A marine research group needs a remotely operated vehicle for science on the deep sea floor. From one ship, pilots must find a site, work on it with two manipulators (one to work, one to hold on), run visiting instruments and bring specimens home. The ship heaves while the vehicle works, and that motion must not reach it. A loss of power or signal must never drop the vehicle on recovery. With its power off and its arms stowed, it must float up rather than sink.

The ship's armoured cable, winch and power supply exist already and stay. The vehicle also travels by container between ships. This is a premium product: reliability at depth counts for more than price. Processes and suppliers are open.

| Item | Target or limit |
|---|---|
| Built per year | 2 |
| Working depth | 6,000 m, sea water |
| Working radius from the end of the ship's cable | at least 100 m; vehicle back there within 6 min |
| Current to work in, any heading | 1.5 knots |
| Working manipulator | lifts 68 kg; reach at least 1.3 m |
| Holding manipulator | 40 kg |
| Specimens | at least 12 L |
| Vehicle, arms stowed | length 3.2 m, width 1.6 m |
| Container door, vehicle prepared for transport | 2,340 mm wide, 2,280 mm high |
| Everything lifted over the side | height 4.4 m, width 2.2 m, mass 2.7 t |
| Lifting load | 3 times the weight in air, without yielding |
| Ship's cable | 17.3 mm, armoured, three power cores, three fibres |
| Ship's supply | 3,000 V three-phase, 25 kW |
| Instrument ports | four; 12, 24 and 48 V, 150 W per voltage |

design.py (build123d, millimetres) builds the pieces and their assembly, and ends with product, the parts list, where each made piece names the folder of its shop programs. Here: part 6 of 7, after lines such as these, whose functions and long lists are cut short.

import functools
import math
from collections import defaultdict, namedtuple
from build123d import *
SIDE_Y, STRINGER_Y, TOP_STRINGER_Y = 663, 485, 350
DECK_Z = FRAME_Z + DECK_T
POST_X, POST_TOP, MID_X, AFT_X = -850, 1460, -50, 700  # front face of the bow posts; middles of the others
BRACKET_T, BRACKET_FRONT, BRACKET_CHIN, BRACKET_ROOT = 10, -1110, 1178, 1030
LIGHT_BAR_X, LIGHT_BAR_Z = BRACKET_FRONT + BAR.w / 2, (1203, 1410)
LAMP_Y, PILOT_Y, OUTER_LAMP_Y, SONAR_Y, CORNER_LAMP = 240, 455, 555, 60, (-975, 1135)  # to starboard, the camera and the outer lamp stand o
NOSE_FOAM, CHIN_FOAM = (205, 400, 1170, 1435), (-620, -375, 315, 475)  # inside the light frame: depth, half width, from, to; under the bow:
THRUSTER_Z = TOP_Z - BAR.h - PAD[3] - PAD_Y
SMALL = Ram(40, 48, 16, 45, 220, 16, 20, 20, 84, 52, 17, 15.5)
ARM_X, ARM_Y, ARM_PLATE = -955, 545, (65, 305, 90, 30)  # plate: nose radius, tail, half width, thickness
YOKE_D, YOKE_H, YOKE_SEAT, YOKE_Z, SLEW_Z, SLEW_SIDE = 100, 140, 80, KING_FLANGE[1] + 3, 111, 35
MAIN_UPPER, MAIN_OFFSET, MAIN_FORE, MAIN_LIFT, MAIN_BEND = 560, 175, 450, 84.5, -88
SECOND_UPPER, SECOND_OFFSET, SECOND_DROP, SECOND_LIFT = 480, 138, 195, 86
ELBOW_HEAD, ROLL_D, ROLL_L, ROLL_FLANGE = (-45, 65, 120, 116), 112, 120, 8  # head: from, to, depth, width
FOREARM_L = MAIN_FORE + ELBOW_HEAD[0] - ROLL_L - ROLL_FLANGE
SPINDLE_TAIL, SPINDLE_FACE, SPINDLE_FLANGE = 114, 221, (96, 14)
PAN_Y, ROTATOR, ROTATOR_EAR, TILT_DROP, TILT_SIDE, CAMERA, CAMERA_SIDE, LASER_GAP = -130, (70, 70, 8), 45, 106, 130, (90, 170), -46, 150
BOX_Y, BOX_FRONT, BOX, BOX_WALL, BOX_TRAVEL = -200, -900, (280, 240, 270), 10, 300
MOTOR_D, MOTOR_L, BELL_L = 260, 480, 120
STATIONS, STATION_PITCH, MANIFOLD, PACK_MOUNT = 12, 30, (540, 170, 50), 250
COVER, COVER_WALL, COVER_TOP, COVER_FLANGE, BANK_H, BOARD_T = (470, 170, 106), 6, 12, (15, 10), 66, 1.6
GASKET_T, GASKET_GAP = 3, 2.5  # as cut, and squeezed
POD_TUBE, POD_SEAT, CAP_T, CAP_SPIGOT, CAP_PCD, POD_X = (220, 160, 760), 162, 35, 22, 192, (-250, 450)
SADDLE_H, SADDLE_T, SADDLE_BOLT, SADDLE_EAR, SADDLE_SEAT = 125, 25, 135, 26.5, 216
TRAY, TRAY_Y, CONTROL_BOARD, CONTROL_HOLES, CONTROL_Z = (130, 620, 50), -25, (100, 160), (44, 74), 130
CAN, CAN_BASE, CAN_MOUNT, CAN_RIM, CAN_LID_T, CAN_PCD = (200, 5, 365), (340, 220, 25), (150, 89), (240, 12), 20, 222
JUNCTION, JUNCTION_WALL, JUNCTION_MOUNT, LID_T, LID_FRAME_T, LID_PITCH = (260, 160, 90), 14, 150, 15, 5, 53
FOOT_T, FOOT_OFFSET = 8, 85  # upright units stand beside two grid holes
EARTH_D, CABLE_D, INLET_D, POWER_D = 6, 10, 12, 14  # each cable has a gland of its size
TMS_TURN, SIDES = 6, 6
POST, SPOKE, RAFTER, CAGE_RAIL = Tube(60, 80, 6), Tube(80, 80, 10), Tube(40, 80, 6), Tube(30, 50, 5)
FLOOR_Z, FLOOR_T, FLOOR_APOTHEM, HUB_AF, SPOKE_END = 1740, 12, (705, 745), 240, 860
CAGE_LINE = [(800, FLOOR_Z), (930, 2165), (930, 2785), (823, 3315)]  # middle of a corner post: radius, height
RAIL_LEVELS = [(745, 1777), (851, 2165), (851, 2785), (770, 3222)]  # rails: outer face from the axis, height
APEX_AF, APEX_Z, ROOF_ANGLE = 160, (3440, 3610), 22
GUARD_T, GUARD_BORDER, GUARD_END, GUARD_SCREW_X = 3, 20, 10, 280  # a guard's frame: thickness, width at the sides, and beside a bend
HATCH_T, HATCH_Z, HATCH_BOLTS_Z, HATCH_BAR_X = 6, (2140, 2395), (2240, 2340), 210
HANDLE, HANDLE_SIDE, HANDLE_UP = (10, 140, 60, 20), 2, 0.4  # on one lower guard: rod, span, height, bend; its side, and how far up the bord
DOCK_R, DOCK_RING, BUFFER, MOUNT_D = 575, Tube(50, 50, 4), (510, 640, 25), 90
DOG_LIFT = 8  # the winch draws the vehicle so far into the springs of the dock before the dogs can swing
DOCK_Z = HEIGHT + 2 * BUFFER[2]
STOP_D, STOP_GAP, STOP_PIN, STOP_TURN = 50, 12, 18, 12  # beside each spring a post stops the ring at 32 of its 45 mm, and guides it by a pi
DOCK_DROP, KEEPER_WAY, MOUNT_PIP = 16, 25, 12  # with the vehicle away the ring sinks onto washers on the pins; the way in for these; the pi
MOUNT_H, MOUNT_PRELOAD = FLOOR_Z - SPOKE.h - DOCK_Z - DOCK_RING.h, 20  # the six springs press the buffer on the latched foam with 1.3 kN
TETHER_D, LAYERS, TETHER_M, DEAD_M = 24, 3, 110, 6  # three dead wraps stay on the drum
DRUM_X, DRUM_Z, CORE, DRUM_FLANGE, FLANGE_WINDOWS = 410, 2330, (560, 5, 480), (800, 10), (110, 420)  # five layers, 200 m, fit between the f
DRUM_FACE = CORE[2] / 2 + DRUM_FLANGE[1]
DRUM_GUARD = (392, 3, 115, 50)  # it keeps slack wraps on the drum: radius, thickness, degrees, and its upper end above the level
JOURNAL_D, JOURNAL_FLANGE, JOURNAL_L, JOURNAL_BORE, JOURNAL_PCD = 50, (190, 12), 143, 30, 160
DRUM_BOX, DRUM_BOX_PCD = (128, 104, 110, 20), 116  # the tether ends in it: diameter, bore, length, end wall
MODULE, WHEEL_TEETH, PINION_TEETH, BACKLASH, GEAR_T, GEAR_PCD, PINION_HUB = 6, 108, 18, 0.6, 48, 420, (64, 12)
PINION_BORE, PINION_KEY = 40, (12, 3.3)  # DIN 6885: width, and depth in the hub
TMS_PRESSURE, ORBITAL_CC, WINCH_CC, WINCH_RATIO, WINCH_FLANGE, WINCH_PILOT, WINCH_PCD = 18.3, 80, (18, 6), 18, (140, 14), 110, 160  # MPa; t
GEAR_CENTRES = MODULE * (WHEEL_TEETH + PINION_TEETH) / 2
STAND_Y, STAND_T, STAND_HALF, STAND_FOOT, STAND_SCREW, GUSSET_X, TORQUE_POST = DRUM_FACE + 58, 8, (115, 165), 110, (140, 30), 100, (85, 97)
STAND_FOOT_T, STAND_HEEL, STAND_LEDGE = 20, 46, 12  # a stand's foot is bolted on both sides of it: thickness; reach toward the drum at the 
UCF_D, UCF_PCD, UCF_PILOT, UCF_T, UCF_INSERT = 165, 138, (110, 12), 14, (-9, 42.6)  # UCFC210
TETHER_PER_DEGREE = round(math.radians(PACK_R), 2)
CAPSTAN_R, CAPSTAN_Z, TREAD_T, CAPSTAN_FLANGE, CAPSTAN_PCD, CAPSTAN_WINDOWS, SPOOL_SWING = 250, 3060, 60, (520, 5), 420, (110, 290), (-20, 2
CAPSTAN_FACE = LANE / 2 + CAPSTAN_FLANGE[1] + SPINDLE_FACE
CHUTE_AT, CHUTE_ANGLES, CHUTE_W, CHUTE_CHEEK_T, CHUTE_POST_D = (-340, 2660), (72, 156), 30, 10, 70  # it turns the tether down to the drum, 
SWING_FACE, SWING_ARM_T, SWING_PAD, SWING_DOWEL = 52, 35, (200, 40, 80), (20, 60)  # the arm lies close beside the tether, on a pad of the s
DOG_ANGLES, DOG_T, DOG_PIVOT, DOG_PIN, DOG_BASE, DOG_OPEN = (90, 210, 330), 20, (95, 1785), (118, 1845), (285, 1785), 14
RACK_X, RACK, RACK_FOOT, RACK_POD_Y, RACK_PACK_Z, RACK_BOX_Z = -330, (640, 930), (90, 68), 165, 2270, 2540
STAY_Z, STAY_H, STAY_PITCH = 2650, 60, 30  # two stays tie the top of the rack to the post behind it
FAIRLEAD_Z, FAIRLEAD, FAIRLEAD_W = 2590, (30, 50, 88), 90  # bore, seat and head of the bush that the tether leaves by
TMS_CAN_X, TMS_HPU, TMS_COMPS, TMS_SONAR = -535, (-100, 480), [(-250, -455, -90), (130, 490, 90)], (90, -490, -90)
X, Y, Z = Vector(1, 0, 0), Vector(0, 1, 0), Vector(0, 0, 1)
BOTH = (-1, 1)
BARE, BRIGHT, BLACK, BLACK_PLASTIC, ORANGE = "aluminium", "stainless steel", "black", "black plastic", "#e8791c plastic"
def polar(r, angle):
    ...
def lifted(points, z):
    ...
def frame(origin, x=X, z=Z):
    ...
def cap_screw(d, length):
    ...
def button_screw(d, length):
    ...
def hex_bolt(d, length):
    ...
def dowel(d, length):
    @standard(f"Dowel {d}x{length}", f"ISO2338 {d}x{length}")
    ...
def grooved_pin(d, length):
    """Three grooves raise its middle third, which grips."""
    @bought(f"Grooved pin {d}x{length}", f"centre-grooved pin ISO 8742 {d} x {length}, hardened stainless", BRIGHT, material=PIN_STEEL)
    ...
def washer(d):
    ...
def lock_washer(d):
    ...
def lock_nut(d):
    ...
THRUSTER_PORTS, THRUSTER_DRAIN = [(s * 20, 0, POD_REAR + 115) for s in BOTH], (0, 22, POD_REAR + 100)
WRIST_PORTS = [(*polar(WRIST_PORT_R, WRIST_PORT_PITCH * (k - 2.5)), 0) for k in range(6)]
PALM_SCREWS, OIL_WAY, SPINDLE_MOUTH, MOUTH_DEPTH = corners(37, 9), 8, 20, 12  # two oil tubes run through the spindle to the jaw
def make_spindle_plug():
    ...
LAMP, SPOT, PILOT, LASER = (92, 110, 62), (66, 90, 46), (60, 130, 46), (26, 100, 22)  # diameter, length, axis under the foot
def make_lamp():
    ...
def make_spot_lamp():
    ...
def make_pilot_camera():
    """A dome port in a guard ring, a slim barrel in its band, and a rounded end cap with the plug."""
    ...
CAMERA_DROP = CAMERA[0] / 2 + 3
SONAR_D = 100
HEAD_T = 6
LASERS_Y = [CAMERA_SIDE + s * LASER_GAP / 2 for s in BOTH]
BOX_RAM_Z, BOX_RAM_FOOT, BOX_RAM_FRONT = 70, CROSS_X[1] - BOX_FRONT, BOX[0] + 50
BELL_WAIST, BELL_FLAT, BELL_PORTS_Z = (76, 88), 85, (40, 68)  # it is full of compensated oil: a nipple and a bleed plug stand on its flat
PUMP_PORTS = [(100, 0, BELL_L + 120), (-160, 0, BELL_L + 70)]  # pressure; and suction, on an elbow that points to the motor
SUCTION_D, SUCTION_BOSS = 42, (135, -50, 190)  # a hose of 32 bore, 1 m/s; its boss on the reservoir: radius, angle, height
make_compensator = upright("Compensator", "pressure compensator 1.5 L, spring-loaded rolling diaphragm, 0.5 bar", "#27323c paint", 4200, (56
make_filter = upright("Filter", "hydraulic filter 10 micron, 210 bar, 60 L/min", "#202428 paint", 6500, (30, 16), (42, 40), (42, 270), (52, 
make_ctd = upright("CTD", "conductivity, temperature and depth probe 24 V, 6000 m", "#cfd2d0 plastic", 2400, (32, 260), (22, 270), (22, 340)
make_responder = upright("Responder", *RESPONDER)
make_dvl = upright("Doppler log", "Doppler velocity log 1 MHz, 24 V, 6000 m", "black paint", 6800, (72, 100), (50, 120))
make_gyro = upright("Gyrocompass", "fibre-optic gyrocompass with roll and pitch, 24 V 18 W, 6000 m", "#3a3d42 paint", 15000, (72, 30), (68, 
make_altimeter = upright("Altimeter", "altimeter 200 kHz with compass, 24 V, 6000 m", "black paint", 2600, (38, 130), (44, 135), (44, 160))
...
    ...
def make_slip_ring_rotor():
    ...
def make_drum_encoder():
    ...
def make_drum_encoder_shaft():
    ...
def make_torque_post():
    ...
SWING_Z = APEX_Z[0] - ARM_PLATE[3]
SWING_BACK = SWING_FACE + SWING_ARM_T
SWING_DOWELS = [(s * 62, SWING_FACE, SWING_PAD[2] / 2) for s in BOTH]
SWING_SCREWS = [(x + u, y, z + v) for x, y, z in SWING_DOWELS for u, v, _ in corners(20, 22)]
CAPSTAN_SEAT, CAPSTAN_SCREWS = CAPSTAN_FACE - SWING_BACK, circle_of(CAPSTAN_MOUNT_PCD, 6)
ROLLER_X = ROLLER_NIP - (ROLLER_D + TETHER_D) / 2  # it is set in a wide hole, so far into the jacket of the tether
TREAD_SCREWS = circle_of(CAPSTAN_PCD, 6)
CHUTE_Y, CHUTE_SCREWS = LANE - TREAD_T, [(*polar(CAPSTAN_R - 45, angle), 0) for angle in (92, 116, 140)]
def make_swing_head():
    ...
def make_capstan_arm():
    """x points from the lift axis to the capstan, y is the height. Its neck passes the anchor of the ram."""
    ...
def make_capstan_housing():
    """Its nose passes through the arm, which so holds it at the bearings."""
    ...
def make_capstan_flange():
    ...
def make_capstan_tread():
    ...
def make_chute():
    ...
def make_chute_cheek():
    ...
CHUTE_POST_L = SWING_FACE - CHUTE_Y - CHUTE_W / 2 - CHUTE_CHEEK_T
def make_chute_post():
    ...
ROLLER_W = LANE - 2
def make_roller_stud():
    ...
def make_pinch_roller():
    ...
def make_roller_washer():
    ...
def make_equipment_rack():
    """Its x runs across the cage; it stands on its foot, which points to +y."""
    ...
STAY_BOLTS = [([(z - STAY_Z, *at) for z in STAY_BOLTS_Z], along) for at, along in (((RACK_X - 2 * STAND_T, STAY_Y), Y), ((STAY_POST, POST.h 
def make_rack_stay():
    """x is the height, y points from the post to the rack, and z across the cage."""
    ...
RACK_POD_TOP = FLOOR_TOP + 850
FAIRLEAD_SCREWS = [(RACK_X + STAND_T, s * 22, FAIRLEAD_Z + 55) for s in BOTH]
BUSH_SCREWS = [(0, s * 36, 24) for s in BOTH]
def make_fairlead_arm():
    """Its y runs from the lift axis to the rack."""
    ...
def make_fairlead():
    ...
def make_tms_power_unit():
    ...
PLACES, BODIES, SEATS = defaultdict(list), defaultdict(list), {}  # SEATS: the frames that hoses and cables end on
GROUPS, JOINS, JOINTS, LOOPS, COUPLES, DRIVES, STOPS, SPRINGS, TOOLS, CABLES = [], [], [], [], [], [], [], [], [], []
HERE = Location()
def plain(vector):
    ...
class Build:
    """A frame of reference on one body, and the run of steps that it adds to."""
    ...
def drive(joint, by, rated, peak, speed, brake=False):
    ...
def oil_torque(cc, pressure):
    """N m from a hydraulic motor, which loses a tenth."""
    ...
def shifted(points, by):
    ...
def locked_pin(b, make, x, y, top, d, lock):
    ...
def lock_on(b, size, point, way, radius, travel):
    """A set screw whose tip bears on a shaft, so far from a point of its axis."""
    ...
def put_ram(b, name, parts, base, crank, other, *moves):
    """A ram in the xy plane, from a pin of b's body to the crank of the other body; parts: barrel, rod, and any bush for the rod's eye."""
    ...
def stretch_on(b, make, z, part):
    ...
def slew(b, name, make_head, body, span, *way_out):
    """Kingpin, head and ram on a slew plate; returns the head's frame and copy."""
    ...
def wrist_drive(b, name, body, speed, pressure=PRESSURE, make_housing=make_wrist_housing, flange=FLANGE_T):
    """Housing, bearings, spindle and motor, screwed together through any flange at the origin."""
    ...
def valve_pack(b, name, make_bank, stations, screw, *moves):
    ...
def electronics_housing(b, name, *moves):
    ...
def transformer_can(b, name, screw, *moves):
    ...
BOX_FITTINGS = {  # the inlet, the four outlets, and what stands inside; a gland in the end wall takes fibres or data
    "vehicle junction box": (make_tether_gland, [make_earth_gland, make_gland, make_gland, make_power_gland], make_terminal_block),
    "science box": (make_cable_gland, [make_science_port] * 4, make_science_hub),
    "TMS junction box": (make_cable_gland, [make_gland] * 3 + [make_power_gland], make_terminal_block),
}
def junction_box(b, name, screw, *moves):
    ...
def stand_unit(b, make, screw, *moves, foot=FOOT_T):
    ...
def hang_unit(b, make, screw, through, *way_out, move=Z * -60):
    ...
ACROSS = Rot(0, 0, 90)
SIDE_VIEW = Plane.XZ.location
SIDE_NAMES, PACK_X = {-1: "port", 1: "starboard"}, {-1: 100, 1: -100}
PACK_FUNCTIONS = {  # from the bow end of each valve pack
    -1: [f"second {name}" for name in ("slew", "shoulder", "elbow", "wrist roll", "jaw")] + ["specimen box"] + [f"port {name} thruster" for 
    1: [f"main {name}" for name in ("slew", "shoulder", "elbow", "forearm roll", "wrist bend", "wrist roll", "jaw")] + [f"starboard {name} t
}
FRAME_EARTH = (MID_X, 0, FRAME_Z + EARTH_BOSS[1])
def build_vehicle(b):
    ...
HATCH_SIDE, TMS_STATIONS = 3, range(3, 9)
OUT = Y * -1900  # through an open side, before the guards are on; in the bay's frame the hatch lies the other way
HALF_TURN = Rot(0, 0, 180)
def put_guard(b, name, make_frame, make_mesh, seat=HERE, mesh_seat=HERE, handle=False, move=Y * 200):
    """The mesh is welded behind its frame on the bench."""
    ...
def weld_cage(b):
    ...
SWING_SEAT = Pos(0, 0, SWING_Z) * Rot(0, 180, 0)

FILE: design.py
def capstan(b):
    head, boss = slew(b.at(SWING_SEAT), "level wind", make_swing_head, "level wind", SPOOL_SWING, Z * 300, OUT)
    bench = b.aside(body=head.body)
    seat = frame((CAPSTAN_R, CAPSTAN_FACE, CAPSTAN_Z), X, -Y)
    axle = bench.at(seat)
    wrist_drive(axle, "capstan", "capstan", 100, TMS_PRESSURE, make_capstan_housing, 0)
    axle.at(body="capstan").put(make_spindle_plug, Pos(0, 0, SPINDLE_FACE), Z * 20)
    bench.put(make_capstan_arm, Pos(0, SWING_BACK, 0) * SIDE_VIEW, Y * -80)
    axle.screws(cap_screw(10, 50), lifted(CAPSTAN_SCREWS, CAPSTAN_SEAT + SWING_ARM_T), -Z)
    corner = b.point((SWING_PAD[0] / 2, 0, SWING_Z - YOKE_Z))  # tilted about it, the arm passes between two posts
    b.fit(bench, "capstan", Y * 15, Z * -400, X * -40, OUT, turn={"at": corner, "axis": b.way(-Y), "angle": 15})
    head.via(Z * 200, -OUT).screws(cap_screw(12, 55), shifted(SWING_SCREWS, Y * SWING_ARM_T), -Y)
    head.via(Z * 200, -OUT).put(dowel(*SWING_DOWEL), [Location(Plane(p, z_dir=-Y)) for p in shifted(SWING_DOWELS, Y * SWING_ARM_T)], Y * 80, press=[boss])
    wheel, t = axle.aside(Pos(0, 0, SPINDLE_FACE), "capstan"), CAPSTAN_FLANGE[1]
    width = TREAD_T + 2 * t
    wheel.put(make_capstan_tread, Pos(0, 0, t))
    sides = [wheel, wheel.at(Pos(0, 0, width) * Rot(0, 180, 0))]
    for side in sides:
        side.put(make_capstan_flange, HERE, Z * -30)
    for side in sides:
        side.screws(cap_screw(6, 70), TREAD_SCREWS[::2], Z)
    b.fit(wheel, "capstan wheel", Y * -60, Z * -300, X * -CAPSTAN_R, OUT)
    b.via(OUT).at(seat, "capstan").screws(cap_screw(8, 80), lifted(PALM_SCREWS, SPINDLE_FACE + width), -Z)
    stud = b.at(frame((ROLLER_X, SWING_FACE, CAPSTAN_Z), X, -Y), head.body)
    roller, end = stud.aside(), SWING_FACE + ROLLER_W / 2 + 0.1
    roller.put(make_roller_stud)
    roller.at(body="pinch roller").put(make_pinch_roller, Pos(0, 0, SWING_FACE - ROLLER_W / 2), Z * 40)
    roller.put(make_roller_washer, Pos(0, 0, end), Z * 20)
    roller.screws(cap_screw(10, 20), [(0, 0, end + 3)], -Z, lock_washer(10))
    stud.fit(roller, "pinch roller", X * -40, Z * -OUT.Y)
    stud.via(Z * OUT.Y).put(make_roller_washer, Pos(0, 0, -SWING_ARM_T - 3), Z * -20)
    stud.via(Z * OUT.Y).screws(cap_screw(10, 55), [(0, 0, -SWING_ARM_T - 3)], Z, lock_washer(10))
    stud.joint("pinch roller", "pinch roller")
    chute = b.via(X * 200, OUT).at(frame((CHUTE_AT[0], SWING_FACE, CHUTE_AT[1]), X, -Y), head.body)
    chute.put(make_chute_post, [Pos(*p) for p in CHUTE_SCREWS], Z * 30)
    chute.via(Vector(300, 150), Z * OUT.Y).screws(cap_screw(12, 55), lifted(CHUTE_SCREWS, -SWING_ARM_T), Z)
    for make, z in ((make_chute_cheek, 0), (make_chute, CHUTE_CHEEK_T), (make_chute_cheek, CHUTE_CHEEK_T + CHUTE_W)):
        chute.put(make, Pos(0, 0, CHUTE_POST_L + z), Z * 30)
    chute.screws(cap_screw(12, 70), lifted(CHUTE_SCREWS, CHUTE_POST_L + CHUTE_W + 2 * CHUTE_CHEEK_T), -Z)
    SEATS["swing head"] = head


def drum_guard(b):
    seat, (_, _, angle, top) = Pos(DRUM_X, 0, DRUM_Z) * SIDE_VIEW, DRUM_GUARD
    bench, post_side = b.aside(seat), Pos(0, 0, POST.h / 2)
    bench.put(make_guard_web, post_side, X * 30, weld=[bench.put(make_drum_guard, Rot(0, 0, top - angle))])
    b.fit(bench, "drum guard", X * -600, -OUT)
    for d, points in WEB_BOLTS.items():
        b.at(seat * post_side).screws(cap_screw(d, 16), points, -Z)


def winch(b):
    axle = frame((DRUM_X, 0, DRUM_Z), -X, -Y)
    bench = b.aside(axle)
    drum, ends = bench.at(body="drum"), (HERE, Rot(180, 0, 0))
    core = drum.put(make_drum_core, Rot(0, 0, -CORE_SLOT[2]))
    drum.put(make_entry_shoe, Pos(SHOE_X, 0, CORE_SLOT[0]) * ends[1], Vector(-20, -20, 0), Z * 60, weld=[core])
    for end in ends:
        drum.at(end).put(make_drum_flange, Pos(0, 0, CORE[2] / 2), Z * 40, weld=[core])
    journal = drum.at(ends[1]).aside(Pos(0, 0, DRUM_FACE))
    stretch_on(journal, make_drum_box_seal, DRUM_BOX_RING_Z, journal.put(make_drum_journal))
    journal.screws(make_bleed_plug, [JOURNAL_BLEED], -Z)
    SEATS["drum box"] = box = journal.aside(Pos(0, 0, -JOURNAL_PILOT[1]) * Rot(0, 180, 0))
    box.put(make_drum_box)
    box.put(make_splice_block, Pos(0, 0, DRUM_BOX_FLOOR), Z * -100)
    box.screws(cap_screw(5, 35), lifted(SPLICE_SCREWS, DRUM_BOX_FLOOR - SPLICE[1]), Z)
    box.screws(make_tether_gland, [(0, 0, DRUM_BOX[2])], -Z)
    box.put(make_drum_grip, Pos(0, 0, DRUM_BOX[2]), Z * 50)
    box.screws(cap_screw(6, 12), lifted([TAIL_EYE], DRUM_BOX[2] + 3), -Z)
    journal.fit(box, "drum box", Z * -30)
    journal.screws(cap_screw(5, 35), lifted(DRUM_BOX_SCREWS, JOURNAL_FLANGE[1]), -Z)
    drum.put(make_drum_journal, Pos(0, 0, DRUM_FACE), Z * 40)
    drum.at(ends[1]).fit(journal, "journal with box", Z * 300)
    for end in ends:
        drum.at(end).screws(cap_screw(10, 25), lifted(JOURNAL_SCREWS, DRUM_FACE + JOURNAL_FLANGE[1]), -Z, lock_washer(10))
    wheel = drum.put(make_drum_gear, Pos(0, 0, DRUM_FACE), Z * 160)
    drum.screws(cap_screw(10, 25), lifted(GEAR_SCREWS, DRUM_FACE + JOURNAL_FLANGE[1]), -Z, lock_washer(10))
    tether = drum.add(make_tether, Rot(0, 0, -CORE_SLOT[2]))
    drum.step([tether], in_place="wound")
    face = STAND_Y + STAND_T
    for k, (end, seat) in enumerate(zip(ends, STAND_SEATS)):
        stand = b.aside(seat)
        foot = stand.put(make_stand_foot)
        wall = stand.put(make_drum_stand, Pos(0, face, 0) * SIDE_VIEW, Z * 40, weld=[foot])
        stand.put(make_stand_gusset, [frame((s * GUSSET_X, face, STAND_FOOT_T), Y, X) for s in BOTH], Vector(0, 40, 40), weld=[wall, foot])
        if k == 0:
            pad = stand.at(frame((0, face, AXLE_H - GEAR_CENTRES), -X, Y))
            motor = [pad.add(make_drum_motor), pad.add(make_drum_motor_shaft, body="drum pinion")]
            pad.step(motor, Z * 60)
            pad.screws(hex_bolt(12, 40), lifted(DRUM_MOTOR_SCREWS, -STAND_T), Z)
            pad.put(lock_nut(12), [Pos(*p) for p in lifted(DRUM_MOTOR_SCREWS, WINCH_FLANGE[1])], Z * 22)
            pinion = pad.at(body="drum pinion").put(make_drum_pinion, Pos(0, 0, PINION_Z), Z * -60)
            lock_on(pad.at(body="drum pinion"), (6, 8), (0, 0, PINION_Z + PINION_LOCK), Y, PINION_BORE / 2 - 0.01, 14)
            pad.joint("drum pinion", "drum pinion")
        post = stand.at(frame((0, face, AXLE_H - TORQUE_POST[1]), X, Y))
        post.put(make_torque_post, HERE, Z * 30)
        post.screws(cap_screw(8, 20), [(0, 0, -STAND_T)], Z)
        stand.at(frame((0, face, AXLE_H), X, Y)).screws(hex_bolt(14, 45), lifted(UCF_BOLTS, -STAND_T), Z)
        bench.at(end).fit(stand, f"drum stand {k + 1}", Z * 160)
        bearing = bench.at(end * Pos(0, 0, face))
        bearing.unit(make_drum_bearing, make_drum_bearing_insert, "drum", Z * 110)
        lock_on(bearing.at(body="drum"), (8, 8), (0, 0, UCF_GRUB), X, JOURNAL_D / 2 - 0.02, 10)
        bearing.put(washer(14), [Pos(*p) for p in lifted(UCF_BOLTS, UCF_T)], Z * 45)
        bearing.put(lock_nut(14), [Pos(*p) for p in lifted(UCF_BOLTS, UCF_T + washer(14).t)], Z * 45)
    encoder, slip = (bench.at(end * Pos(0, 0, DRUM_FACE + JOURNAL_L) * Rot(0, 0, turn)) for end, turn in zip(ends, (180, 0)))
    encoder.unit(make_drum_encoder, make_drum_encoder_shaft, "drum", Z * 50)
    sealed = slip.aside()
    stretch_on(sealed.at(body="drum"), make_stub_seal, STUB_RING_Z, sealed.unit(make_slip_ring_stator, make_slip_ring_rotor, "drum")[1])
    slip.fit(sealed, "slip ring", Z * 50)
    for seat, way in ((encoder, -X), (slip, X)):
        lock_on(seat.at(body="drum"), (8, 8), (0, 0, JOURNAL_LOCK - JOURNAL_L), way, JOURNAL_BORE / 2 - 0.02, 14)
        seat.screws(cap_screw(8, 20), [(0, -TORQUE_POST[1], SLIP_Z + 6)], -Z)
    b.fit(bench, "winch", Z * 20, X * -DRUM_X, Z * 50, -OUT)
    for seat in STAND_SEATS:
        outward = Y * (seat * Pos(0, 1, 0)).position.Y
        for points, aside in ((STAND_SCREWS[::2], -20), (STAND_SCREWS[1::2], 130)):
            b.via(Z * 50, outward * aside, X * 1200).at(seat).screws(hex_bolt(12, 35), points, -Z, washer(12))
    b.at(axle).joint("drum", "drum")
    ratio = WHEEL_TEETH // PINION_TEETH
    COUPLES.append({"follows": "drum pinion", "drive": "drum", "ratio": -ratio, "between": [pinion, wheel]})
    COUPLES.append({"follows": "tether", "drive": "drum", "ratio": TETHER_PER_DEGREE, "drum": tether})  # the outer layer's; the innermost pays out 12% less, and the capstan is driven to suit
    stall = oil_torque(WINCH_CC[0] * WINCH_RATIO * ratio, TMS_PRESSURE) * 0.93  # less what the gearbox and the spur gears lose
    drive("drum", motor, round(0.9 * stall, -2), round(stall, -2), 24, True)  # 8 L/min; under 4 kN of pull the motor shifts up, and winds three times as fast: 0.4 m/s
    SEATS["winch"] = pad, slip, drum, encoder


def latch(b, k):
    """A dog with its ram; it is fitted round the docked spigot."""
    name, top = f"latch dog {k + 1}", LATCH_W / 2
    bench = b.aside()
    dog = bench.at(body=name).put(make_latch_dog)
    pair = put_ram(bench, name, (make_latch_ram_barrel, make_latch_ram_rod), DOG_BASE, DOG_PIN, name, X * 60)
    bench.at(body=name).put(grooved_pin(DOG_PIN_D, 36), Pos(*DOG_PIN, -18), Z * 40, press=[dog])
    bench.put(make_latch_bracket, HERE, Y * -60)
    bench.put(make_dog_spacer, [Pos(*DOG_PIVOT, z) for z in (DOG_T / 2 + 0.05, 0.05 - LATCH_GAP / 2)], X * -50)
    for at, lock in ((DOG_PIVOT, 0), (DOG_BASE, 180)):
        locked_pin(bench, make_latch_pin, *at, top, 16, lock)
    b.fit(bench, name, X * 30)
    b.joint(name, name, (*DOG_PIVOT, 0), -Z, [0, DOG_OPEN], after={"drum": round((1 - DOG_LIFT) / TETHER_PER_DEGREE, 2)})
    drive(name, pair, 90, 103, 30)


def fit_dock(b):
    """The ring slides on the pins of the six stops, and the springs press its buffer on the foam."""
    springs = b.put(make_docking_spring, [Pos(*p) for p in DOCK_SEATS], Z * -200)
    b.via(Z * 180, OUT).screws(cap_screw(12, 25), lifted(DOCK_SEATS, FLOOR_Z - SPOKE.h + SPOKE.wall), -Z)
    dock = b.aside(body="dock")
    layers = [dock.put(make_docking_ring)]
    for k in (1, 2):
        layers.append(dock.put(make_buffer_ring, Pos(0, 0, DOCK_Z - k * BUFFER[2]), Z * -40, glue=layers[-1:]))
    b.fit(dock, "docking ring", Z * -200)
    b.via(Z * -100).screws(cap_screw(12, 20), lifted(DOCK_STOPS, STOP_TIP), Z, washer(12))
    b.joint("dock", "dock", (0, 0, DOCK_TOP), Z, [-DOCK_DROP, STOP_GAP], "slide")
    STOPS.extend({"joint": "dock", "at": at, "between": [layers[0], stop]} for at, stop in ((-DOCK_DROP, "Washer M12-1"), (STOP_GAP, "Dock stop-1")))
    SPRINGS.extend({"copy": copy, "from": ["dock", b.point(p)], "to": [b.body, b.point(Vector(p) + Z * MOUNT_H)]} for copy, p in zip(springs, DOCK_SEATS))


def fit_out_tms(b):
    foot_screw, up = cap_screw(8, 16), Z * 70
    cone = b.aside()
    cone.put(make_guide_cone)
    cone.put(make_cone_lip, frame((0, 0, CONE_SHOULDER), X, -Z), Z * 180)
    b.fit(cone, "guide cone", Z * -200)
    b.via(Z * 50, OUT).screws(cap_screw(8, 120), lifted(CONE_SCREWS, FLOOR_TOP), -Z)
    for seat, make in zip(TMS_EYES, (make_pilot_camera, make_lamp)):
        bench = b.aside(seat)
        bench.put(make_camera_bracket)
        hang_unit(bench.at(EYE_SEAT), make, cap_screw(8, 20), STAND_T)
        b.fit(bench, f"TMS {make.name.lower()}", Z * -60)
        b.via(Z * 100, X * -400, OUT).at(seat).screws(cap_screw(8, 20), lifted(EYE_SCREWS, FLOOR_T), -Z)
    for seat in TMS_ANODES:
        stand_unit(b.at(seat), make_anode, cap_screw(8, 35), up, foot=25)
    stand_unit(b.at(ALTIMETER_SEAT), make_altimeter, foot_screw, up)
    fit_dock(b)
    capstan(b.at(HALF_TURN))
    transformer_can(b.via(Z * 60, X * -TMS_CAN_X, -OUT).at(TMS_CAN_SEAT), "TMS transformer", cap_screw(8, 35), Z * 10)
    drum_guard(b)
    winch(b)
    rack = b.aside()
    rack.put(make_equipment_rack, Pos(RACK_X, 0, FLOOR_TOP) * ACROSS)
    back = RACK_X - STAND_T
    valve_pack(rack.at(frame((back, 0, RACK_PACK_Z), Y, -X)), "TMS valve pack", make_tms_valve_bank, TMS_STATIONS, cap_screw(8, 60), up)
    junction_box(rack.at(frame((back, 0, RACK_BOX_Z), -Y, -X)), "TMS junction box", foot_screw, up)
    electronics_housing(rack.at(frame((RACK_X + SADDLE_H, RACK_POD_Y, RACK_POD_TOP), -Y, -Z)), "TMS housing", Y * -60)
    b.fit(rack, "equipment rack", X * 70, up, Y * 300, X * 100, -OUT)
    b.via(Z * 50, X * 20, Z * 200, OUT).screws(hex_bolt(10, 20), RACK_SCREWS, -Z)
    guide = b.aside(Pos(0, 0, FAIRLEAD_Z) * ACROSS)
    guide.put(make_fairlead_arm)
    guide.put(make_fairlead, HERE, Z * 40)
    guide.screws(cap_screw(6, 25), BUSH_SCREWS, -Z, washer(6))
    b.fit(guide, "fairlead", X * 8, Z * 30, OUT)
    b.via(OUT).screws(foot_screw, FAIRLEAD_SCREWS, -X)
    for angle in GUIDE_ANGLES:
        seat, way_out = Rot(0, 0, angle) * SIDE_VIEW, (Z * 210, X * (-45 - polar(100, angle)[0]), Z * 260, OUT)
        b.via(Z * 10, Vector(polar(-10, angle)), *way_out).at(seat).put(make_spigot_guide)
        b.via(*way_out).at(seat).screws(cap_screw(8, 70), [(r, GUIDE_FOOT[1], 0) for r in GUIDE_SCREWS_R], -Y, washer(8))
    for s in BOTH:
        stay = b.via(Vector(polar(900, s * 150))).at(frame((0, 0, STAY_Z), Z * s, Y * s))
        stay.put(make_rack_stay)
        for points, along in STAY_BOLTS:
            stay.screws(hex_bolt(8, 16), points, along)


def fit_latches(b):
    ways_out = [(Z * 70, -OUT), (Y * -30, Z * 450, OUT), (Z * 20, Vector(-100, -130), X * -40, Z * 50, OUT)]
    for k, angle in enumerate(DOG_ANGLES):
        seat = Rot(0, 0, angle) * SIDE_VIEW
        latch(b.via(*ways_out[k]).at(seat), k)
        b.via(Z * (320 if k == 1 else 100), OUT if k == 1 else X * 1200).at(seat).screws(cap_screw(10, 20), [(r, FLOOR_TOP + 10, z) for r, z, _ in LATCH_SCREWS], -Y)


def fit_floor_units(b):
    b.put(make_tms_power_unit, Pos(*TMS_HPU, FLOOR_TOP), Z * 70, -OUT)
    b.via(Z * 800, -OUT).screws(hex_bolt(10, 20), TMS_HPU_SCREWS, -Z)
    for seat, make in zip(TMS_UNIT_SEATS, (make_compensator, make_compensator, make_responder, make_starter, make_starter)):
        stand_unit(b.via(Z * 460, Y * math.copysign(1200, seat.position.Y)).at(seat), make, cap_screw(8, 16), Z * 10)


def close_tms(b, turns):
    apothem, jambs, bolt_r = RAIL_LEVELS[1][0], ((240, -1), (300, 1)), CAGE_LINE[1][0] - HATCH_BOLT_IN
    bench, lugs = b.aside(), [Rot(0, 0, turn) * frame((bolt_r, -s * POST.h / 2, LUG_TOP), X * s, Y * -s) for turn, s in jambs]
    rail = bench.put(make_middle_cage_rail, turns[HATCH_SIDE] * Pos(0, apothem - CAGE_RAIL.w / 2, RAIL_LEVELS[2][1]))
    bench.put(make_rail_lug, lugs, Z * -30, weld=[rail])
    b.fit(bench, "hatch rail", Y * -200)
    for lug in lugs:
        b.at(lug).screws(hex_bolt(8, 16), LUG_BOLTS, -Z)
    b.put(make_hatch_plate, frame((0, -apothem, sum(HATCH_Z) / 2), Z, Y), Y * -200)
    for turn, s in jambs:
        b.at(Rot(0, 0, turn)).screws(cap_screw(6, 16), [(bolt_r, -s * (POST.h / 2 + HATCH_T), z) for z in HATCH_BOLTS_Z], Y * s, washer(6))
    for k, turn in enumerate(turns):
        side, middle = b.at(turn), HATCH_LEVEL if k == HATCH_SIDE else RAIL_LEVELS[1]
        upright = (make_hatch_guard, make_hatch_mesh) if k == HATCH_SIDE else (make_middle_guard, make_middle_mesh)
        put_guard(side, f"lower guard {k + 1}", make_lower_guard, make_lower_mesh, mesh_seat=LOWER_SEAT, handle=k == HANDLE_SIDE)
        put_guard(side, f"middle guard {k + 1}", *upright, frame((0, apothem, middle[1] + 1), -X, Y))
        put_guard(side, f"upper guard {k + 1}", make_upper_guard, make_upper_mesh, mesh_seat=UPPER_SEAT)
        side.screws(button_screw(5, 10), shifted(guard_screws(*RAIL_LEVELS[:2]) + guard_screws(middle, RAIL_LEVELS[2]) + guard_screws(*RAIL_LEVELS[2:]), Y * GUARD_T), -Y)
    termination(b.at(Pos(0, 0, APEX_Z[1]) * Rot(0, 0, BOOT_WAY)))


def termination(b):
    eye = b.put(make_lifting_eye, HERE, Z * 70)
    b.screws(hex_bolt(12, 50), EYE_BOLTS, -Z, lock_washer(12))
    SEATS["socket"] = pivot_frame = b.at(Pos(0, 0, SOCKET_PIN[1]), "armour socket")
    bench = pivot_frame.aside()
    socket = bench.put(make_armour_socket)
    bench.put(make_umbilical_boot, HERE, X * 40, press=[socket])
    b.fit(bench, "armour socket", X * 100)
    pin, end = b.at(frame((0, -SOCKET_W / 2 - 0.2, SOCKET_PIN[1]), X, Y)), SOCKET_W + 0.4
    pin.put(make_socket_pin, HERE, Z * -70)
    pin.put(make_roller_washer, Pos(0, 0, end), Z * 20)
    pin.screws(cap_screw(10, 20), [(0, 0, end + 3)], -Z, lock_washer(10))
    b.joint("armour socket", "armour socket", (0, 0, SOCKET_PIN[1]), -Y, [0, 180], holds_by="load")
    STOPS.extend({"joint": "armour socket", "at": at, "between": [socket, eye]} for at in (0, 180))


TMS, VEHICLE = Build(Rot(0, 0, TMS_TURN), "TMS", []), Build(HERE, "vehicle", [])
BAY, CAGE_SIDES = TMS.at(HALF_TURN), weld_cage(TMS)
fit_out_tms(BAY)
build_vehicle(VEHICLE)
TMS.fit(VEHICLE, "vehicle", Z * -950)
TMS.joint("tether", "vehicle", (0, 0, FAIRLEAD_Z), -Z, [-DOG_LIFT, TETHER_M * 1000], "cord", after={f"latch dog {k + 1}": DOG_OPEN for k in range(len(DOG_ANGLES))})
fit_latches(BAY)
fit_floor_units(BAY)
close_tms(TMS, CAGE_SIDES)


# ================================================================ hoses and cables
# Each runs through corners, which it rounds at three diameters; it flexes where it passes from one body to the next.

HOSE, LEAD, YELLOW = "black rubber", "#17191c rubber", "#c8bd2a plastic"
THRUSTER_HOSE, MAIN_HOSE, TMS_HOSE, ARM_HOSE, DRAIN_HOSE, SIGNAL_LEAD = 12, 18, 8, 6, 8, 4
ARM_PITCH, ARM_LOOM = 6.1, 65  # an arm's loom: from hose to hose, and from the middle of the links
deck, cage = VEHICLE.on, BAY.on


def run(d, finish, route, radius=None):
    ways = [(b - a).normalized() for (_, a), (_, b) in zip(route, route[1:])]
    backs = [0, *((radius or 3.02 * d) * math.tan(math.radians(u.get_angle(v) / 2)) for u, v in zip(ways, ways[1:])), 0]
    through = []
    for k, way in enumerate(ways):
        (first, a), (second, b) = route[k : k + 2]
        share = min(1, 0.98 * (b - a).length / max(backs[k] + backs[k + 1], 1))
        through += [[first, plain(a + way * backs[k] * share), plain(way)], [second, plain(b - way * backs[k + 1] * share), plain(way)]]
    CABLES.append({"d": d, "finish": finish, "through": through})


def beside(route, normal, u, v):
    """A route that keeps u to the left of another, as seen from the normal, and v toward it."""
    lefts = [normal.cross(b - a).normalized() for (_, a), (_, b) in zip(route, route[1:])]
    return [(body, p + (a + b) * (u / (1 + a.dot(b))) + normal * v) for (body, p), a, b in zip(route, lefts[:1] + lefts, lefts + lefts[-1:])]


def out_of(b, point, way, lead):
    """The first two corners: a port, and the first bend in front of it."""
    return b.on(Vector(point) - way * 0.5, Vector(point) + way * lead)


def moved(route, **to):
    """One more corner, which differs from the last in the given coordinates."""
    body, p = route[-1]
    return route + [(body, Vector(*(to.get(axis, v) for axis, v in zip("xyz", p))))]

def work_port(pack, station, side, d):
    return out_of(SEATS[pack], (STATIONS_X[station], side * (MANIFOLD[1] / 2 + make_hose_adapter.top), PORT_Z), Y * side, 3.1 * d)


def main_port(pack, side, lead):
    return out_of(SEATS[pack], (MANIFOLD[0] / 2 + make_main_adapter.top, side * GALLERY_Y, PORT_Z), X, lead)


def pack_plug(pack, k, lead=32):
    return out_of(SEATS[pack], Vector(COVER_PLUGS[k]) + Z * (MANIFOLD[2] + GASKET_GAP + (make_connector if k else make_oil_nipple).top), Z, lead)


def sensor_tail(pack, k, lead=32):
    """One of the eight leads of a pack's splitter."""
    return [(body, p + Vector(SEATS[pack].way(polar(11, 45 * k)))) for body, p in pack_plug(pack, 1, lead)]


def drain_inlet(s, k, lead=26):
    return out_of(SEATS[f"{SIDE_NAMES[s]} drains"], DRAIN_INLETS[k], Z, lead)


def wrist_port(name, k, lead):
    return out_of(SEATS[name], WRIST_PORTS[k], -Z, lead)


def cap_plug(housing, k, lead=32):
    return out_of(SEATS[housing], Vector(CAP_PLUGS[k]) - Z * make_connector.top, -Z, lead)


def gland(box, k, lead):
    return out_of(SEATS[box], Vector(JUNCTION_GLANDS[k]) + Y * make_gland.top, Y, lead)


def inlet(box, lead):
    return out_of(SEATS[box], Vector(JUNCTION_INLET) + Y * make_tether_gland.top, Y, lead)


def data_gland(box, lead):
    return out_of(SEATS[box], Vector(JUNCTION_DATA) - X * make_gland.top, -X, lead)


def box_nipple(box, lead):
    return out_of(SEATS[box], Vector(JUNCTION_OIL) + X * make_oil_nipple.top, X, lead)


def can_gland(can, k, lead):
    return out_of(SEATS[can], Vector(CAN_GLANDS[k]) + Z * (CAN_FACE + make_gland.top), Z, lead)


def can_nipple(can, lead):
    return out_of(SEATS[can], Vector(CAN_OIL) + Z * (CAN_FACE + make_oil_nipple.top), Z, lead)


def starter_port(k, use, lead):
    return out_of(SEATS[make_starter][k], STARTER_PORTS[use], Z, lead)


def unit_side(make, k, radius, z, angle, lead):
    """A port in the side of an upright unit."""
    way = Vector(*polar(1, angle))
    return out_of(SEATS[make][k], Vector(FOOT_OFFSET, 0, z) + way * radius, way, lead)


def tail_of(b, size, lead=32):
    return out_of(b, (size[1] / 2 + 22, 0, -size[2]), X, lead)


def riser(s, name, side, d, z):
    """From a work port of the valve pack on side s up to height z."""
    return moved(work_port(f"{SIDE_NAMES[s]} valve pack", PACK_FUNCTIONS[s].index(name), side, d), z=z)


# ---------------------------------------------------------------- wiring under the covers

WIRE_D, RED, GREY, EARTH = 3, "#b3261e plastic", "#8d9096 plastic", "#5f9a2a plastic"


def housing_wires(name, inlet_plug, uses):
    """uses: what each bulkhead connector is wired to. The wires of those under the tray come round its edges."""
    b, front, board_face = SEATS[name], CAP_SPIGOT + CONTROL_Z, TRAY_Y + 6 + BOARD_T

    def landing(use, k=0, height=42):
        """Down onto a socket of the board, or onto terminal k of a module."""
        if use in MODULES:
            at, _, length, top = MODULES[use]
            x, y, z = 11 * (k % 8) - 38.5, TRAY_Y + top - 0.5, CAP_SPIGOT + at - length / 2 + 12 * (1 + k // 8)
        else:
            x, y, z = CONTROL_SOCKETS[use][0], board_face + 4, front - CONTROL_SOCKETS[use][1]
        return b.on((x, height, z), (x, y, z))

    for k, targets in uses.items():
        for j, use in enumerate(targets):
            x, y = CAP_PLUGS[k][0] + WIRE_D * (j - (len(targets) - 1) / 2), CAP_PLUGS[k][1]
            edge, z = math.copysign(TRAY[0] / 2 + 5, CAP_PLUGS[k][0]), 48 + 3.2 * (k + 5 * j)
            way = b.on((x, y, 11.5 - CAP_T), (x, y, 36)) + (b.on((edge, -34, z), (edge, 26, z)) if y < 0 else [])
            run(WIRE_D, RED if use == "converter" else GREY, way + landing(use, k, 40 + 2 * k))
    for finish, first, second in ((RED, ("converter", 16), ("supply",)), (RED, ("converter", 103), ("multiplexer", 23)), (GREY, ("multiplexer", 17), ("TOP",))):
        run(WIRE_D, finish, landing(*first)[::-1] + landing(*second))
    x, y, _ = CAP_PLUGS[inlet_plug]
    run(2, EARTH, b.on((x, y + 4, 11.5 - CAP_T), (x, y + 4, 44), (*CAP_EARTH[:2], 44), (*CAP_EARTH[:2], CAP_SPIGOT + 4.5)))
    run(2, GREY, landing("leak probe", height=8)[::-1] + b.on((58, 8, front), (58, TRAY_Y + 0.5, front)))


def pack_wires(name, stations, transducers):
    """Supply and bus to the board, a lead from it to the coils of each valve, and one to it from each transducer."""
    b, board_face = SEATS[name], MANIFOLD[2] + BANK_H + BOARD_T
    over = MANIFOLD[2] + GASKET_GAP + COVER[2] - COVER_TOP - 4
    socket = lambda x, y: b.on((x, y, over), (x, y, board_face + 4))

    def pigtail(k, y):
        x, back = COVER_PLUGS[k][0], math.copysign(20, -COVER_PLUGS[k][0])
        return b.on((x, y, over + 4.5), (x, y, over - 20), (x + back, y, over - 20), (x + back, y, over))

    run(WIRE_D, RED, pigtail(2, 2) + socket(*VALVE_SUPPLY))
    run(WIRE_D, GREY, pigtail(2, -2) + socket(*VALVE_BUS))
    for k in range(transducers):
        x = COVER_PLUGS[1][0]
        run(1.5, GREY, b.on((x, 5.25 - 1.5 * k, over + 4.5), (x, 5.25 - 1.5 * k, over - 10), (x + 12, -1.6 * k, over - 10), (x + 12, -1.6 * k, over), (0, -1.6 * k, over)) + socket(*TRANSDUCER_SOCKETS[k]))
    for k in stations:
        run(2, GREY, socket(*COIL_SOCKETS[k])[::-1] + b.on((STATIONS_X[k], 57, over), (STATIONS_X[k], 57, MANIFOLD[2] + BANK_H - 25)))


def box_wires(name):
    """From each gland, and from the four cores of the inlet, to a way of the terminal block or hub; and from that to the earth screw."""
    b, z, (make_inlet, outlets, _) = SEATS[name], JUNCTION_INLET[2], BOX_FITTINGS[name]
    fittings = outlets[:2] + [make_inlet] * 4 + outlets[2:]
    for k, x in enumerate([p[0] for p in JUNCTION_GLANDS[:2]] + [-7.5, -2.5, 2.5, 7.5] + [p[0] for p in JUNCTION_GLANDS[2:]]):
        through = -11.5 if fittings[k] in (make_cable_gland, make_science_port) else fittings[k].top
        ends = (x, JUNCTION[1] / 2 + through, z), (x, JUNCTION[1] / 2 - 13, z), (20 * k - 70, 21.5, z)
        CABLES.append({"d": 5, "finish": RED, "through": [[b.body, b.point(p), b.way(-Y)] for p in ends]})
    x, y, _ = JUNCTION_DATA
    run(5, GREY, b.on((x - make_gland.top, y, z), (-100, y, z), (-100, 0, z), (-78.5, 0, z)))
    run(WIRE_D, EARTH, b.on((JUNCTION_EARTH[0], -21.5, z), (*JUNCTION_EARTH[:2], z), (*JUNCTION_EARTH[:2], JUNCTION_EARTH[2] + 4.5)))


def can_wires(name):
    for x, y, _ in CAN_GLANDS:
        run(CABLE_D, RED, SEATS[name].on((x, y, CAN_FACE + make_gland.top), (x, y, CAN_BASE[2] + 3 * WINDING_H - 0.5)))
    (x, _, _), gap, top = CAN_GLANDS[0], CAN[0] / 2 - CAN[1] - 4, CAN_FACE - 11.5
    run(2, EARTH, SEATS[name].on((x, 6, top), (x, 6, CAN_TOP - 10), (0, gap, CAN_TOP - 10), (0, gap, CAN_BASE[2] + 4.5)))


def jaw_tubes(name):
    """From the rotary gland of the wrist motor, through the spindle, to the spigot of the jaw's ram."""
    for s in BOTH:
        run(3.2, BRIGHT, SEATS[name].on((0, s * 1.8, SPINDLE_TAIL + 10.5 - SPINDLE_FACE), (0, s * 1.8, 0.5 - MOUTH_DEPTH)))


def wiring():
    fibre = data = ["multiplexer"]
    power, both, bus = ["converter"], ["converter", "multiplexer"], ["converter", "BUS"]
    housing_wires("bow housing", 9, {**{k: [f"lamp {k + 1}"] for k in range(4)}, 4: both, 5: both, 6: both, 7: both, 8: bus, 9: bus, 10: both, 11: fibre})
    housing_wires("stern housing", 5, dict(enumerate((fibre, bus, both, power, both, power, bus, bus, both, both, data, bus))))
    housing_wires("TMS housing", 5, {0: both, 1: ["lamp 1"], 2: bus, 3: both, 4: both, 5: power, 6: bus, 7: fibre, 9: bus})
    for s, transducers in ((-1, 4), (1, 7)):
        pack_wires(f"{SIDE_NAMES[s]} valve pack", range(len(PACK_FUNCTIONS[s])), transducers)
    pack_wires("TMS valve pack", TMS_STATIONS, 6)
    for name in BOX_FITTINGS:
        box_wires(name)
    for name in ("vehicle transformer", "TMS transformer"):
        can_wires(name)


# ---------------------------------------------------------------- vehicle


def thruster_hoses(s):
    d = THRUSTER_HOSE
    for k, side in enumerate(BOTH):
        port = lambda name, k=k: out_of(SEATS[name], THRUSTER_PORTS[k], Z, 3.2 * d)
        bow, heave, stern = (f"{SIDE_NAMES[s]} {name} thruster" for name in ("bow", "heave", "stern"))
        z = 646 + 14 * k
        run(d, HOSE, riser(s, bow, side, d, z) + deck((-220, s * 440, z), (-700, s * 440, z)) + moved(port(bow), z=z)[::-1])
        z, y, dip = 896 - 14 * k, s * (590 + 14 * k), 50  # under the doubler
        run(d, HOSE, riser(s, heave, side, d, z - dip) + deck((-110, y, z - dip), (-250, y, z - dip)) + SEATS[heave].on(Vector(THRUSTER_PORTS[k]) + Z * (70 + 16 * k)) + port(heave)[:1])
        if s < 0:  # two stainless tubes rise on the port side
            rise = riser(s, stern, side, d, 560) + deck((350, -625, 560), (335, -640, THRUSTER_Z)) if k else riser(s, stern, side, d, THRUSTER_Z)
            run(d, BRIGHT, rise + port(stern, 1 - k)[::-1])
        else:
            run(d, HOSE, riser(s, stern, side, d, THRUSTER_Z) + deck((200, 640 + 14 * side, THRUSTER_Z)) + port(stern)[::-1])
            x = 640 + 8 * side
            run(d, HOSE, riser(s, "stern heave thruster", side, d, z) + deck((200, 600, z), (x, 580, z), (x, 60, z)) + moved(port("stern heave thruster")[:1], z=z)[::-1])


def case_drains(s):
    """Each motor's case drains to the manifold on its side, and that to the reservoir; so the shaft seals bear half a bar."""
    d, side = DRAIN_HOSE, SIDE_NAMES[s]
    drain = lambda name, lead: out_of(SEATS[name], THRUSTER_DRAIN, Z, lead)
    inboard = lambda k, y, z: moved(moved(drain_inlet(s, k, 45), y=s * y), z=z)
    run(d, HOSE, inboard(1, 590, 668) + deck((-220, s * 420, 668), (-700, s * 420, 668)) + moved(drain(f"{side} bow thruster", 70), z=668)[::-1])
    run(d, HOSE, moved(inboard(2, 575, 812), x=-250) + drain(f"{side} heave thruster", 40)[::-1])
    run(d, HOSE, drain_inlet(s, 3, 250) + deck((400, s * SIDE_Y, 875)) + drain(f"{side} stern thruster", 90)[::-1])
    if s > 0:
        run(d, HOSE, drain_inlet(s, 4, 200) + deck((615, 560, 860), (615, 110, 860)) + drain("stern heave thruster", 100)[::-1])
    angle = 100 if s > 0 else 180
    way = deck((-10, 420, 560)) if s > 0 else deck((-20, -420, 560), (-20, -250, 560))
    run(THRUSTER_HOSE, HOSE, out_of(SEATS[f"{side} drains"], DRAIN_OUTLET, -X, 85) + way + out_of(SEATS["reservoir"], (*polar(102, angle), 253), Vector(*polar(1, angle)), 50)[::-1])


WRIST_ELBOWS = {(False, -1): 1, (False, 0): 2, (False, 1): 4, (True, -1): 0, (True, 0): 3, (True, 1): 5}  # jaw or roll, and the place in the loom


def arm_lines(arm, s, rams):
    """Two hoses and a transducer lead for each function lie one over the other in a loom three deep, which follows the starboard cheek of the upper arm."""
    upper, elbow, *wrist = SEATS[f"{arm} arm"]
    length, plane, start = MAIN_UPPER if wrist else SECOND_UPPER, s * ARM_Y + ARM_LOOM, s * STRINGER_Y + 50
    jaw_tubes(f"{arm} jaw")
    names = [name for name in PACK_FUNCTIONS[s] if name.startswith(arm)]
    if wrist:
        base = deck((-350, start, 575), (-450, plane, 575), (-540, plane, 375), (-680, plane, 375), (-690, plane, 625), (-850, plane, 625))
    else:
        base = deck((-150, start, 575), (-500, start, 575), (-640, plane, 575), (-840, plane, 575))
    base += VEHICLE.at(body=f"{arm} yoke").on((ARM_X + 40, plane, 400))
    trunk = base + upper.on((0, 0, ARM_LOOM), (length, 0, ARM_LOOM)) + elbow.on((90, -30, ARM_LOOM))
    for j, name in enumerate(names):
        jaw = name.endswith("jaw")
        for m in (-1, 0, 1):
            d, u, v = ARM_HOSE if m else SIGNAL_LEAD, ARM_PITCH * (j - (len(names) - 1) / 2), ARM_PITCH * m
            loom = beside(trunk, Y, u, v)
            z, y = loom[0][1].Z, loom[0][1].Y
            drain = jaw and not m  # the jaw is sensed through the wrist's lead, and the drain of the wrist motor lies in its place
            if drain:
                d, head = ARM_HOSE, moved(moved(moved(drain_inlet(s, 0, 58), y=s * 610), z=z), y=y)
            else:
                head = moved(riser(s, name, m, d, z) if m else moved(sensor_tail(f"{SIDE_NAMES[s]} valve pack", j)[:1], z=z), y=y)
            along = 75 + 35 * m  # the ports of a cylinder, from its eye
            if j == 0:
                tail = loom[:2] + out_of(SEATS[name], (along, 0, SMALL.barrel / 2), Z, 80 + v)[::-1]
            elif j < 3:
                ram = rams[j - 1]
                port = moved(out_of(SEATS[name], (along, ram.barrel / 2, 0), Y, 20), y=plane + v)
                tail = loom[: len(base) + 1] + upper.on((ram.base - along if j == 1 else length - ram.base + along, u, ARM_LOOM + v)) + port[::-1]
            elif name == "main forearm roll":
                tail = loom[:-1] + elbow.on((0, -100, 85 + v), (-100 + 14 * m, -MAIN_OFFSET, 85 + v), (-100 + 14 * m, -MAIN_OFFSET, ROLL_D / 2 - 2.5))
            elif wrist:
                forearm, knuckle = wrist
                inside = elbow.on((90, -75, 0), (36, -100, 0), (36, -MAIN_OFFSET, 0)) + forearm.on((30, 0, 0), (54, 22, 0), (100, 22, 0))
                if name == "main wrist bend":
                    tail = loom + beside(inside[:-1], Y, ARM_PITCH, v) + SEATS[name].on((along - 12, -SMALL.barrel / 2 - 6, -v), (along + 12, 1.5 - SMALL.barrel / 2, -v))
                else:
                    inside += forearm.on((FOREARM_L - 30, 22, 0)) + knuckle.on((-28, 24, 0), (3, 28, 0), (12, 68, 0))
                    tail = loom + beside(inside, Y, ARM_PITCH * (5.5 - j), v) + wrist_port("main wrist roll", WRIST_ELBOWS[jaw, m], 34)[::-1]
            else:
                tail = loom + beside(elbow.on((60, -95, ARM_LOOM), (-50, -70, 45), (-110, -62, 0)), Y, ARM_PITCH * (3.5 - j), v) + wrist_port("second wrist roll", 5 - WRIST_ELBOWS[jaw, m], 45)[::-1]
            run(d, HOSE if m or drain else LEAD, head + tail)


def vehicle_hydraulics():
    d, pump, valve = MAIN_HOSE, SEATS["power unit"], SEATS[make_shut_off_valve]
    returns, pressure = (lambda z, angle, k=k: unit_side(make_filter, k, 52, z, angle, 58) for k in range(2))
    run(d, HOSE, out_of(pump, PUMP_PORTS[0], X, 200) + deck((700, -160, 720), (700, 120, 720)) + pressure(305, 130)[::-1])
    run(d, HOSE, unit_side(make_filter, 1, 52, 305, 180, 100) + deck((767, -160, 640)) + out_of(valve, VALVE_INLET, X, 58)[::-1])
    run(d, HOSE, moved(out_of(valve, VALVE_OUTLETS[0], -X, 56), z=400) + main_port("port valve pack", -1, 200)[::-1])
    run(d, HOSE, out_of(valve, VALVE_OUTLETS[1], -Y, 185) + deck((750, -270, 345), (690, -190, 345), (690, 220, 345), (590, 400, 340), (330, 455, 340)) + main_port("starboard valve pack", -1, 60)[::-1])
    run(d, HOSE, main_port("port valve pack", 1, 60) + deck((600, -440, 600)) + returns(305, 90)[::-1])
    run(d, HOSE, moved(main_port("starboard valve pack", 1, 60), z=665) + deck((300, 400, 665), (560, 20, 665)) + returns(320, -70)[::-1])
    run(d, HOSE, returns(325, 0) + deck((290, -150, 660), (240, 70, 660)) + SEATS["reservoir"].on((88, -51, 353)))
    r, angle, z = SUCTION_BOSS
    run(SUCTION_D, HOSE, out_of(SEATS["reservoir"], (*polar(r, angle), z), Vector(*polar(1, angle)), 83) + out_of(pump, PUMP_PORTS[1], -Z, 0)[:1])
    for k, side in enumerate(BOTH):
        port = out_of(SEATS["specimen box"], (BOX_RAM_FRONT + 10 + (BOX_TRAVEL + 38) * k, 0, BOX_RAM_Z + 18), Z, 50 + 8 * k)
        run(ARM_HOSE, HOSE, riser(-1, "specimen box", side, ARM_HOSE, port[1][1].Z + 80) + deck((-110, -300, port[1][1].Z + 80), (-340, -255, port[1][1].Z)) + port[::-1])
    d = CABLE_D
    run(d, HOSE, moved(out_of(pump, (0, 76, BELL_L + 115), Y, 80), x=250) + out_of(SEATS["reservoir"], (*polar(102, -60), 346), Vector(*polar(1, -60)), 60)[::-1])  # the pump's case drain
    # Each compensator keeps the oil of its units above the pressure of the sea; each unit has a hose of its own, and a bleed plug at its top.
    run(d, HOSE, unit_side(make_compensator, 0, 50, 300, 90, 40) + pack_plug("starboard valve pack", 0, 112)[::-1])
    run(d, HOSE, unit_side(make_compensator, 0, 50, JUNCTION_OIL[2], 90, 60) + box_nipple("science box", 45)[:1])
    run(d, HOSE, unit_side(make_compensator, 1, 50, 140, 100, 40) + deck((-40, 20, 470), (296, -60, 640), (296, -370, 640), (296, -370, 362)) + box_nipple("vehicle junction box", 36)[::-1])
    run(d, HOSE, unit_side(make_compensator, 1, 50, 300, 90, 50) + deck((-45, 60, 640), (-45, -330, 690), (-130, -480, 795)) + can_nipple("vehicle transformer", 34)[::-1])
    run(d, HOSE, unit_side(make_compensator, 2, 50, 310, -30, 60) + deck((745, 200, 690), (745, -260, 690), (560, -400, 665), (20, -440, 665)) + pack_plug("port valve pack", 0, 130)[::-1])
    run(d, HOSE, unit_side(make_compensator, 3, 50, 300, 180, 34) + out_of(pump, (0, 0, -MOTOR_L), -Z, 34)[::-1])
    run(d, HOSE, unit_side(make_compensator, 3, 50, 320, 230, 34) + deck((480, 400, 646), (480, 0, 646)) + out_of(pump, (0, BELL_FLAT + make_oil_nipple.top, BELL_PORTS_Z[0]), Y, 34)[::-1])
    # A coupling of the fill panel leads to each compensator, to the reservoir and to the return filter.
    lane = lambda z: deck((600, 390, z), (260, 390, z))
    fills = [
        lane(668) + deck((-60, 220, 640)) + unit_side(make_compensator, 0, 50, 320, 30, 30)[::-1],
        lane(635) + unit_side(make_compensator, 1, 50, 320, 200, 30)[::-1],
        lane(620) + out_of(SEATS["reservoir"], (*polar(102, 60), 335), Vector(*polar(1, 60)), 30)[::-1],
        deck((680, 470, 535)) + unit_side(make_compensator, 2, 50, 228, -120, 80)[::-1],
        deck((600, 520, 485)) + unit_side(make_compensator, 3, 50, 150, -90, 30)[::-1],
        deck((680, 280, 435), (690, -160, 435)) + unit_side(make_filter, 0, 42, 128, 180, 30)[::-1],
    ]
    for port, way in zip(FILL_PORTS, fills):
        run(ARM_HOSE, HOSE, out_of(SEATS[make_fill_panel], Vector(port) - Z * 8, -Z, 62) + way)


def vehicle_cables():
    d, box, pump = CABLE_D, "vehicle junction box", SEATS["power unit"]
    run(POWER_D, LEAD, moved(gland(box, 3, 50), z=680) + deck((585, -90, 680), (585, 560, 690)) + starter_port(0, "line", 70)[::-1])
    run(POWER_D, LEAD, starter_port(0, "load", 50) + deck((565, 465, 672), (565, 200, 627)) + out_of(pump, (50, 130, -230), X, 0)[:1])
    run(d, LEAD, moved(gland(box, 1, 32), z=590) + deck((-120, -520, 720), (-200, -560, 795)) + can_gland("vehicle transformer", 1, 34)[::-1])
    run(EARTH_D, EARTH, gland(box, 0, 90) + moved(deck(Vector(FRAME_EARTH) + Z * 6.8), z=DECK_Z + JUNCTION_INLET[2])[::-1])
    stern = lambda k, lead=32: cap_plug("stern housing", k, lead)
    run(d, LEAD, can_gland("vehicle transformer", 0, 90) + deck((-100, -520, 860), (270, -100, 860), (270, 507, 860)) + stern(5)[::-1])
    run(d, LEAD, moved(gland(box, 2, 32), z=740) + deck((255, -20, 760), (255, 507, 768)) + stern(0)[::-1])
    run(d, LEAD, data_gland(box, 34) + deck((-94, -210, 720), (-94, 515, 720)) + cap_plug("bow housing", 11, 40)[::-1])
    run(d, LEAD, stern(11, 60) + starter_port(0, "control", 150)[::-1])
    run(d, LEAD, stern(10, 100) + deck((60, 590, 720), (-200, 545, 720), (-520, 400, 580), (-700, 400, 420)) + data_gland("science box", 40)[::-1])
    run(d, LEAD, stern(6, 50) + deck((100, 525, 866), (-130, 525, 866)) + cap_plug("bow housing", 9, 50)[::-1])
    run(d, LEAD, stern(1, 50) + pack_plug("starboard valve pack", 2, 180)[::-1])
    run(d, LEAD, stern(7) + deck((285, 507, 880), (285, -485, 880)) + pack_plug("port valve pack", 2)[:1])
    run(d, LEAD, stern(2) + deck((240, 507, 690), (240, -60, 690)) + out_of(SEATS[make_gyro][0], (FOOT_OFFSET, 0, make_gyro.top), Z, 36)[::-1])
    run(INLET_D, LEAD, stern(3, 70) + deck((60, 560, 700), (-200, 520, 700), (-480, 470, 600), (-500, 460, 349)) + inlet("science box", 60)[:1])
    run(d, LEAD, stern(8, 50) + deck((620, 525, 842), (620, -100, 800)) + out_of(SEATS[make_ctd][0], (FOOT_OFFSET, 0, make_ctd.top), Z, 40)[::-1])
    run(d, LEAD, stern(9) + deck((530, 640, 909), (1020, 668, 909)) + out_of(SEATS[make_vehicle_responder], (50, 0, 0), -Z, 60)[::-1])
    run(SIGNAL_LEAD, LEAD, out_of(SEATS["reservoir"], (0, 102, 230), Y, 200) + sensor_tail("starboard valve pack", 7, 19)[::-1])
    run(d, LEAD, stern(4, 45) + deck((640, 490, 600), (770, 450, 380), (785, 165, 380), (785, 165, 180)) + unit_side(make_dvl, 0, 72, 40, 90, 0)[:1])
    # Ten leads run from the bow housing round the chin, under the foam, and up its face to the lamps and cameras.
    face, (pan, tilt, cradle) = POST_X - 14, SEATS["camera head"]
    ends = [tail_of(b, size)[:1] for make, size in ((make_lamp, LAMP), (make_pilot_camera, PILOT)) for b in SEATS[make][1:]]
    ends.append(deck((BRACKET_FRONT - SONAR_D / 2 - 12, SONAR_Y, LIGHT_BAR_Z[0] - 24.5), (BRACKET_FRONT - SONAR_D / 2 - 12, SONAR_Y, 1090)))
    chin = CHIN_FOAM[2] + 23
    trunk = deck((-440, 530, 890), (-440, chin, 890), (-650, chin, 890), (-650, 140, 890), (face, 140, 890))
    for k, port in enumerate((*range(9), 10)):
        u, v = d * 1.05 * (k % 3 - 1), d * 1.05 * (k // 3 - 1)
        loom = cap_plug("bow housing", port, 40) + beside(trunk, Z, u, v)
        if k < len(ends):
            y, z = ends[k][-1][1].Y, ends[k][-1][1].Z
            run(d, LEAD, moved(moved(moved(loom, z=1010 + v), y=y), z=z) + ends[k][::-1])
        elif k == len(ends):
            run(d, LEAD, loom[:-1] + out_of(pan, (ROTATOR[0] / 2 + 14, 0, 22), X, 110)[::-1])
        else:
            camera = cradle.at(Pos(0, CAMERA_SIDE, 0))
            run(d, LEAD, loom[:-1] + deck((-638, PAN_Y - 20, 880)) + out_of(camera, (CAMERA[1] / 2 + 22, 0, 0), X, 70)[::-1])
    for spot in SEATS[make_spot_lamp]:  # a moulded splitter on the high camera's plug gives each 24 V and the bus
        run(6, LEAD, tail_of(SEATS[make_pilot_camera][-1], PILOT, 22) + tail_of(spot, SPOT, 42)[::-1])
    stub = (ROTATOR[0] / 2 + 14, 0, 22)
    run(6, LEAD, out_of(pan, stub, X, 60) + out_of(tilt, stub, X, 70)[::-1])
    for y in LASERS_Y:
        run(SIGNAL_LEAD, LEAD, out_of(cradle, (CAMERA[1] / 2 + 22, CAMERA_SIDE, 0), X, 20) + tail_of(cradle.at(Pos(0, y, -CAMERA_DROP - HEAD_T)), LASER, 55)[::-1])
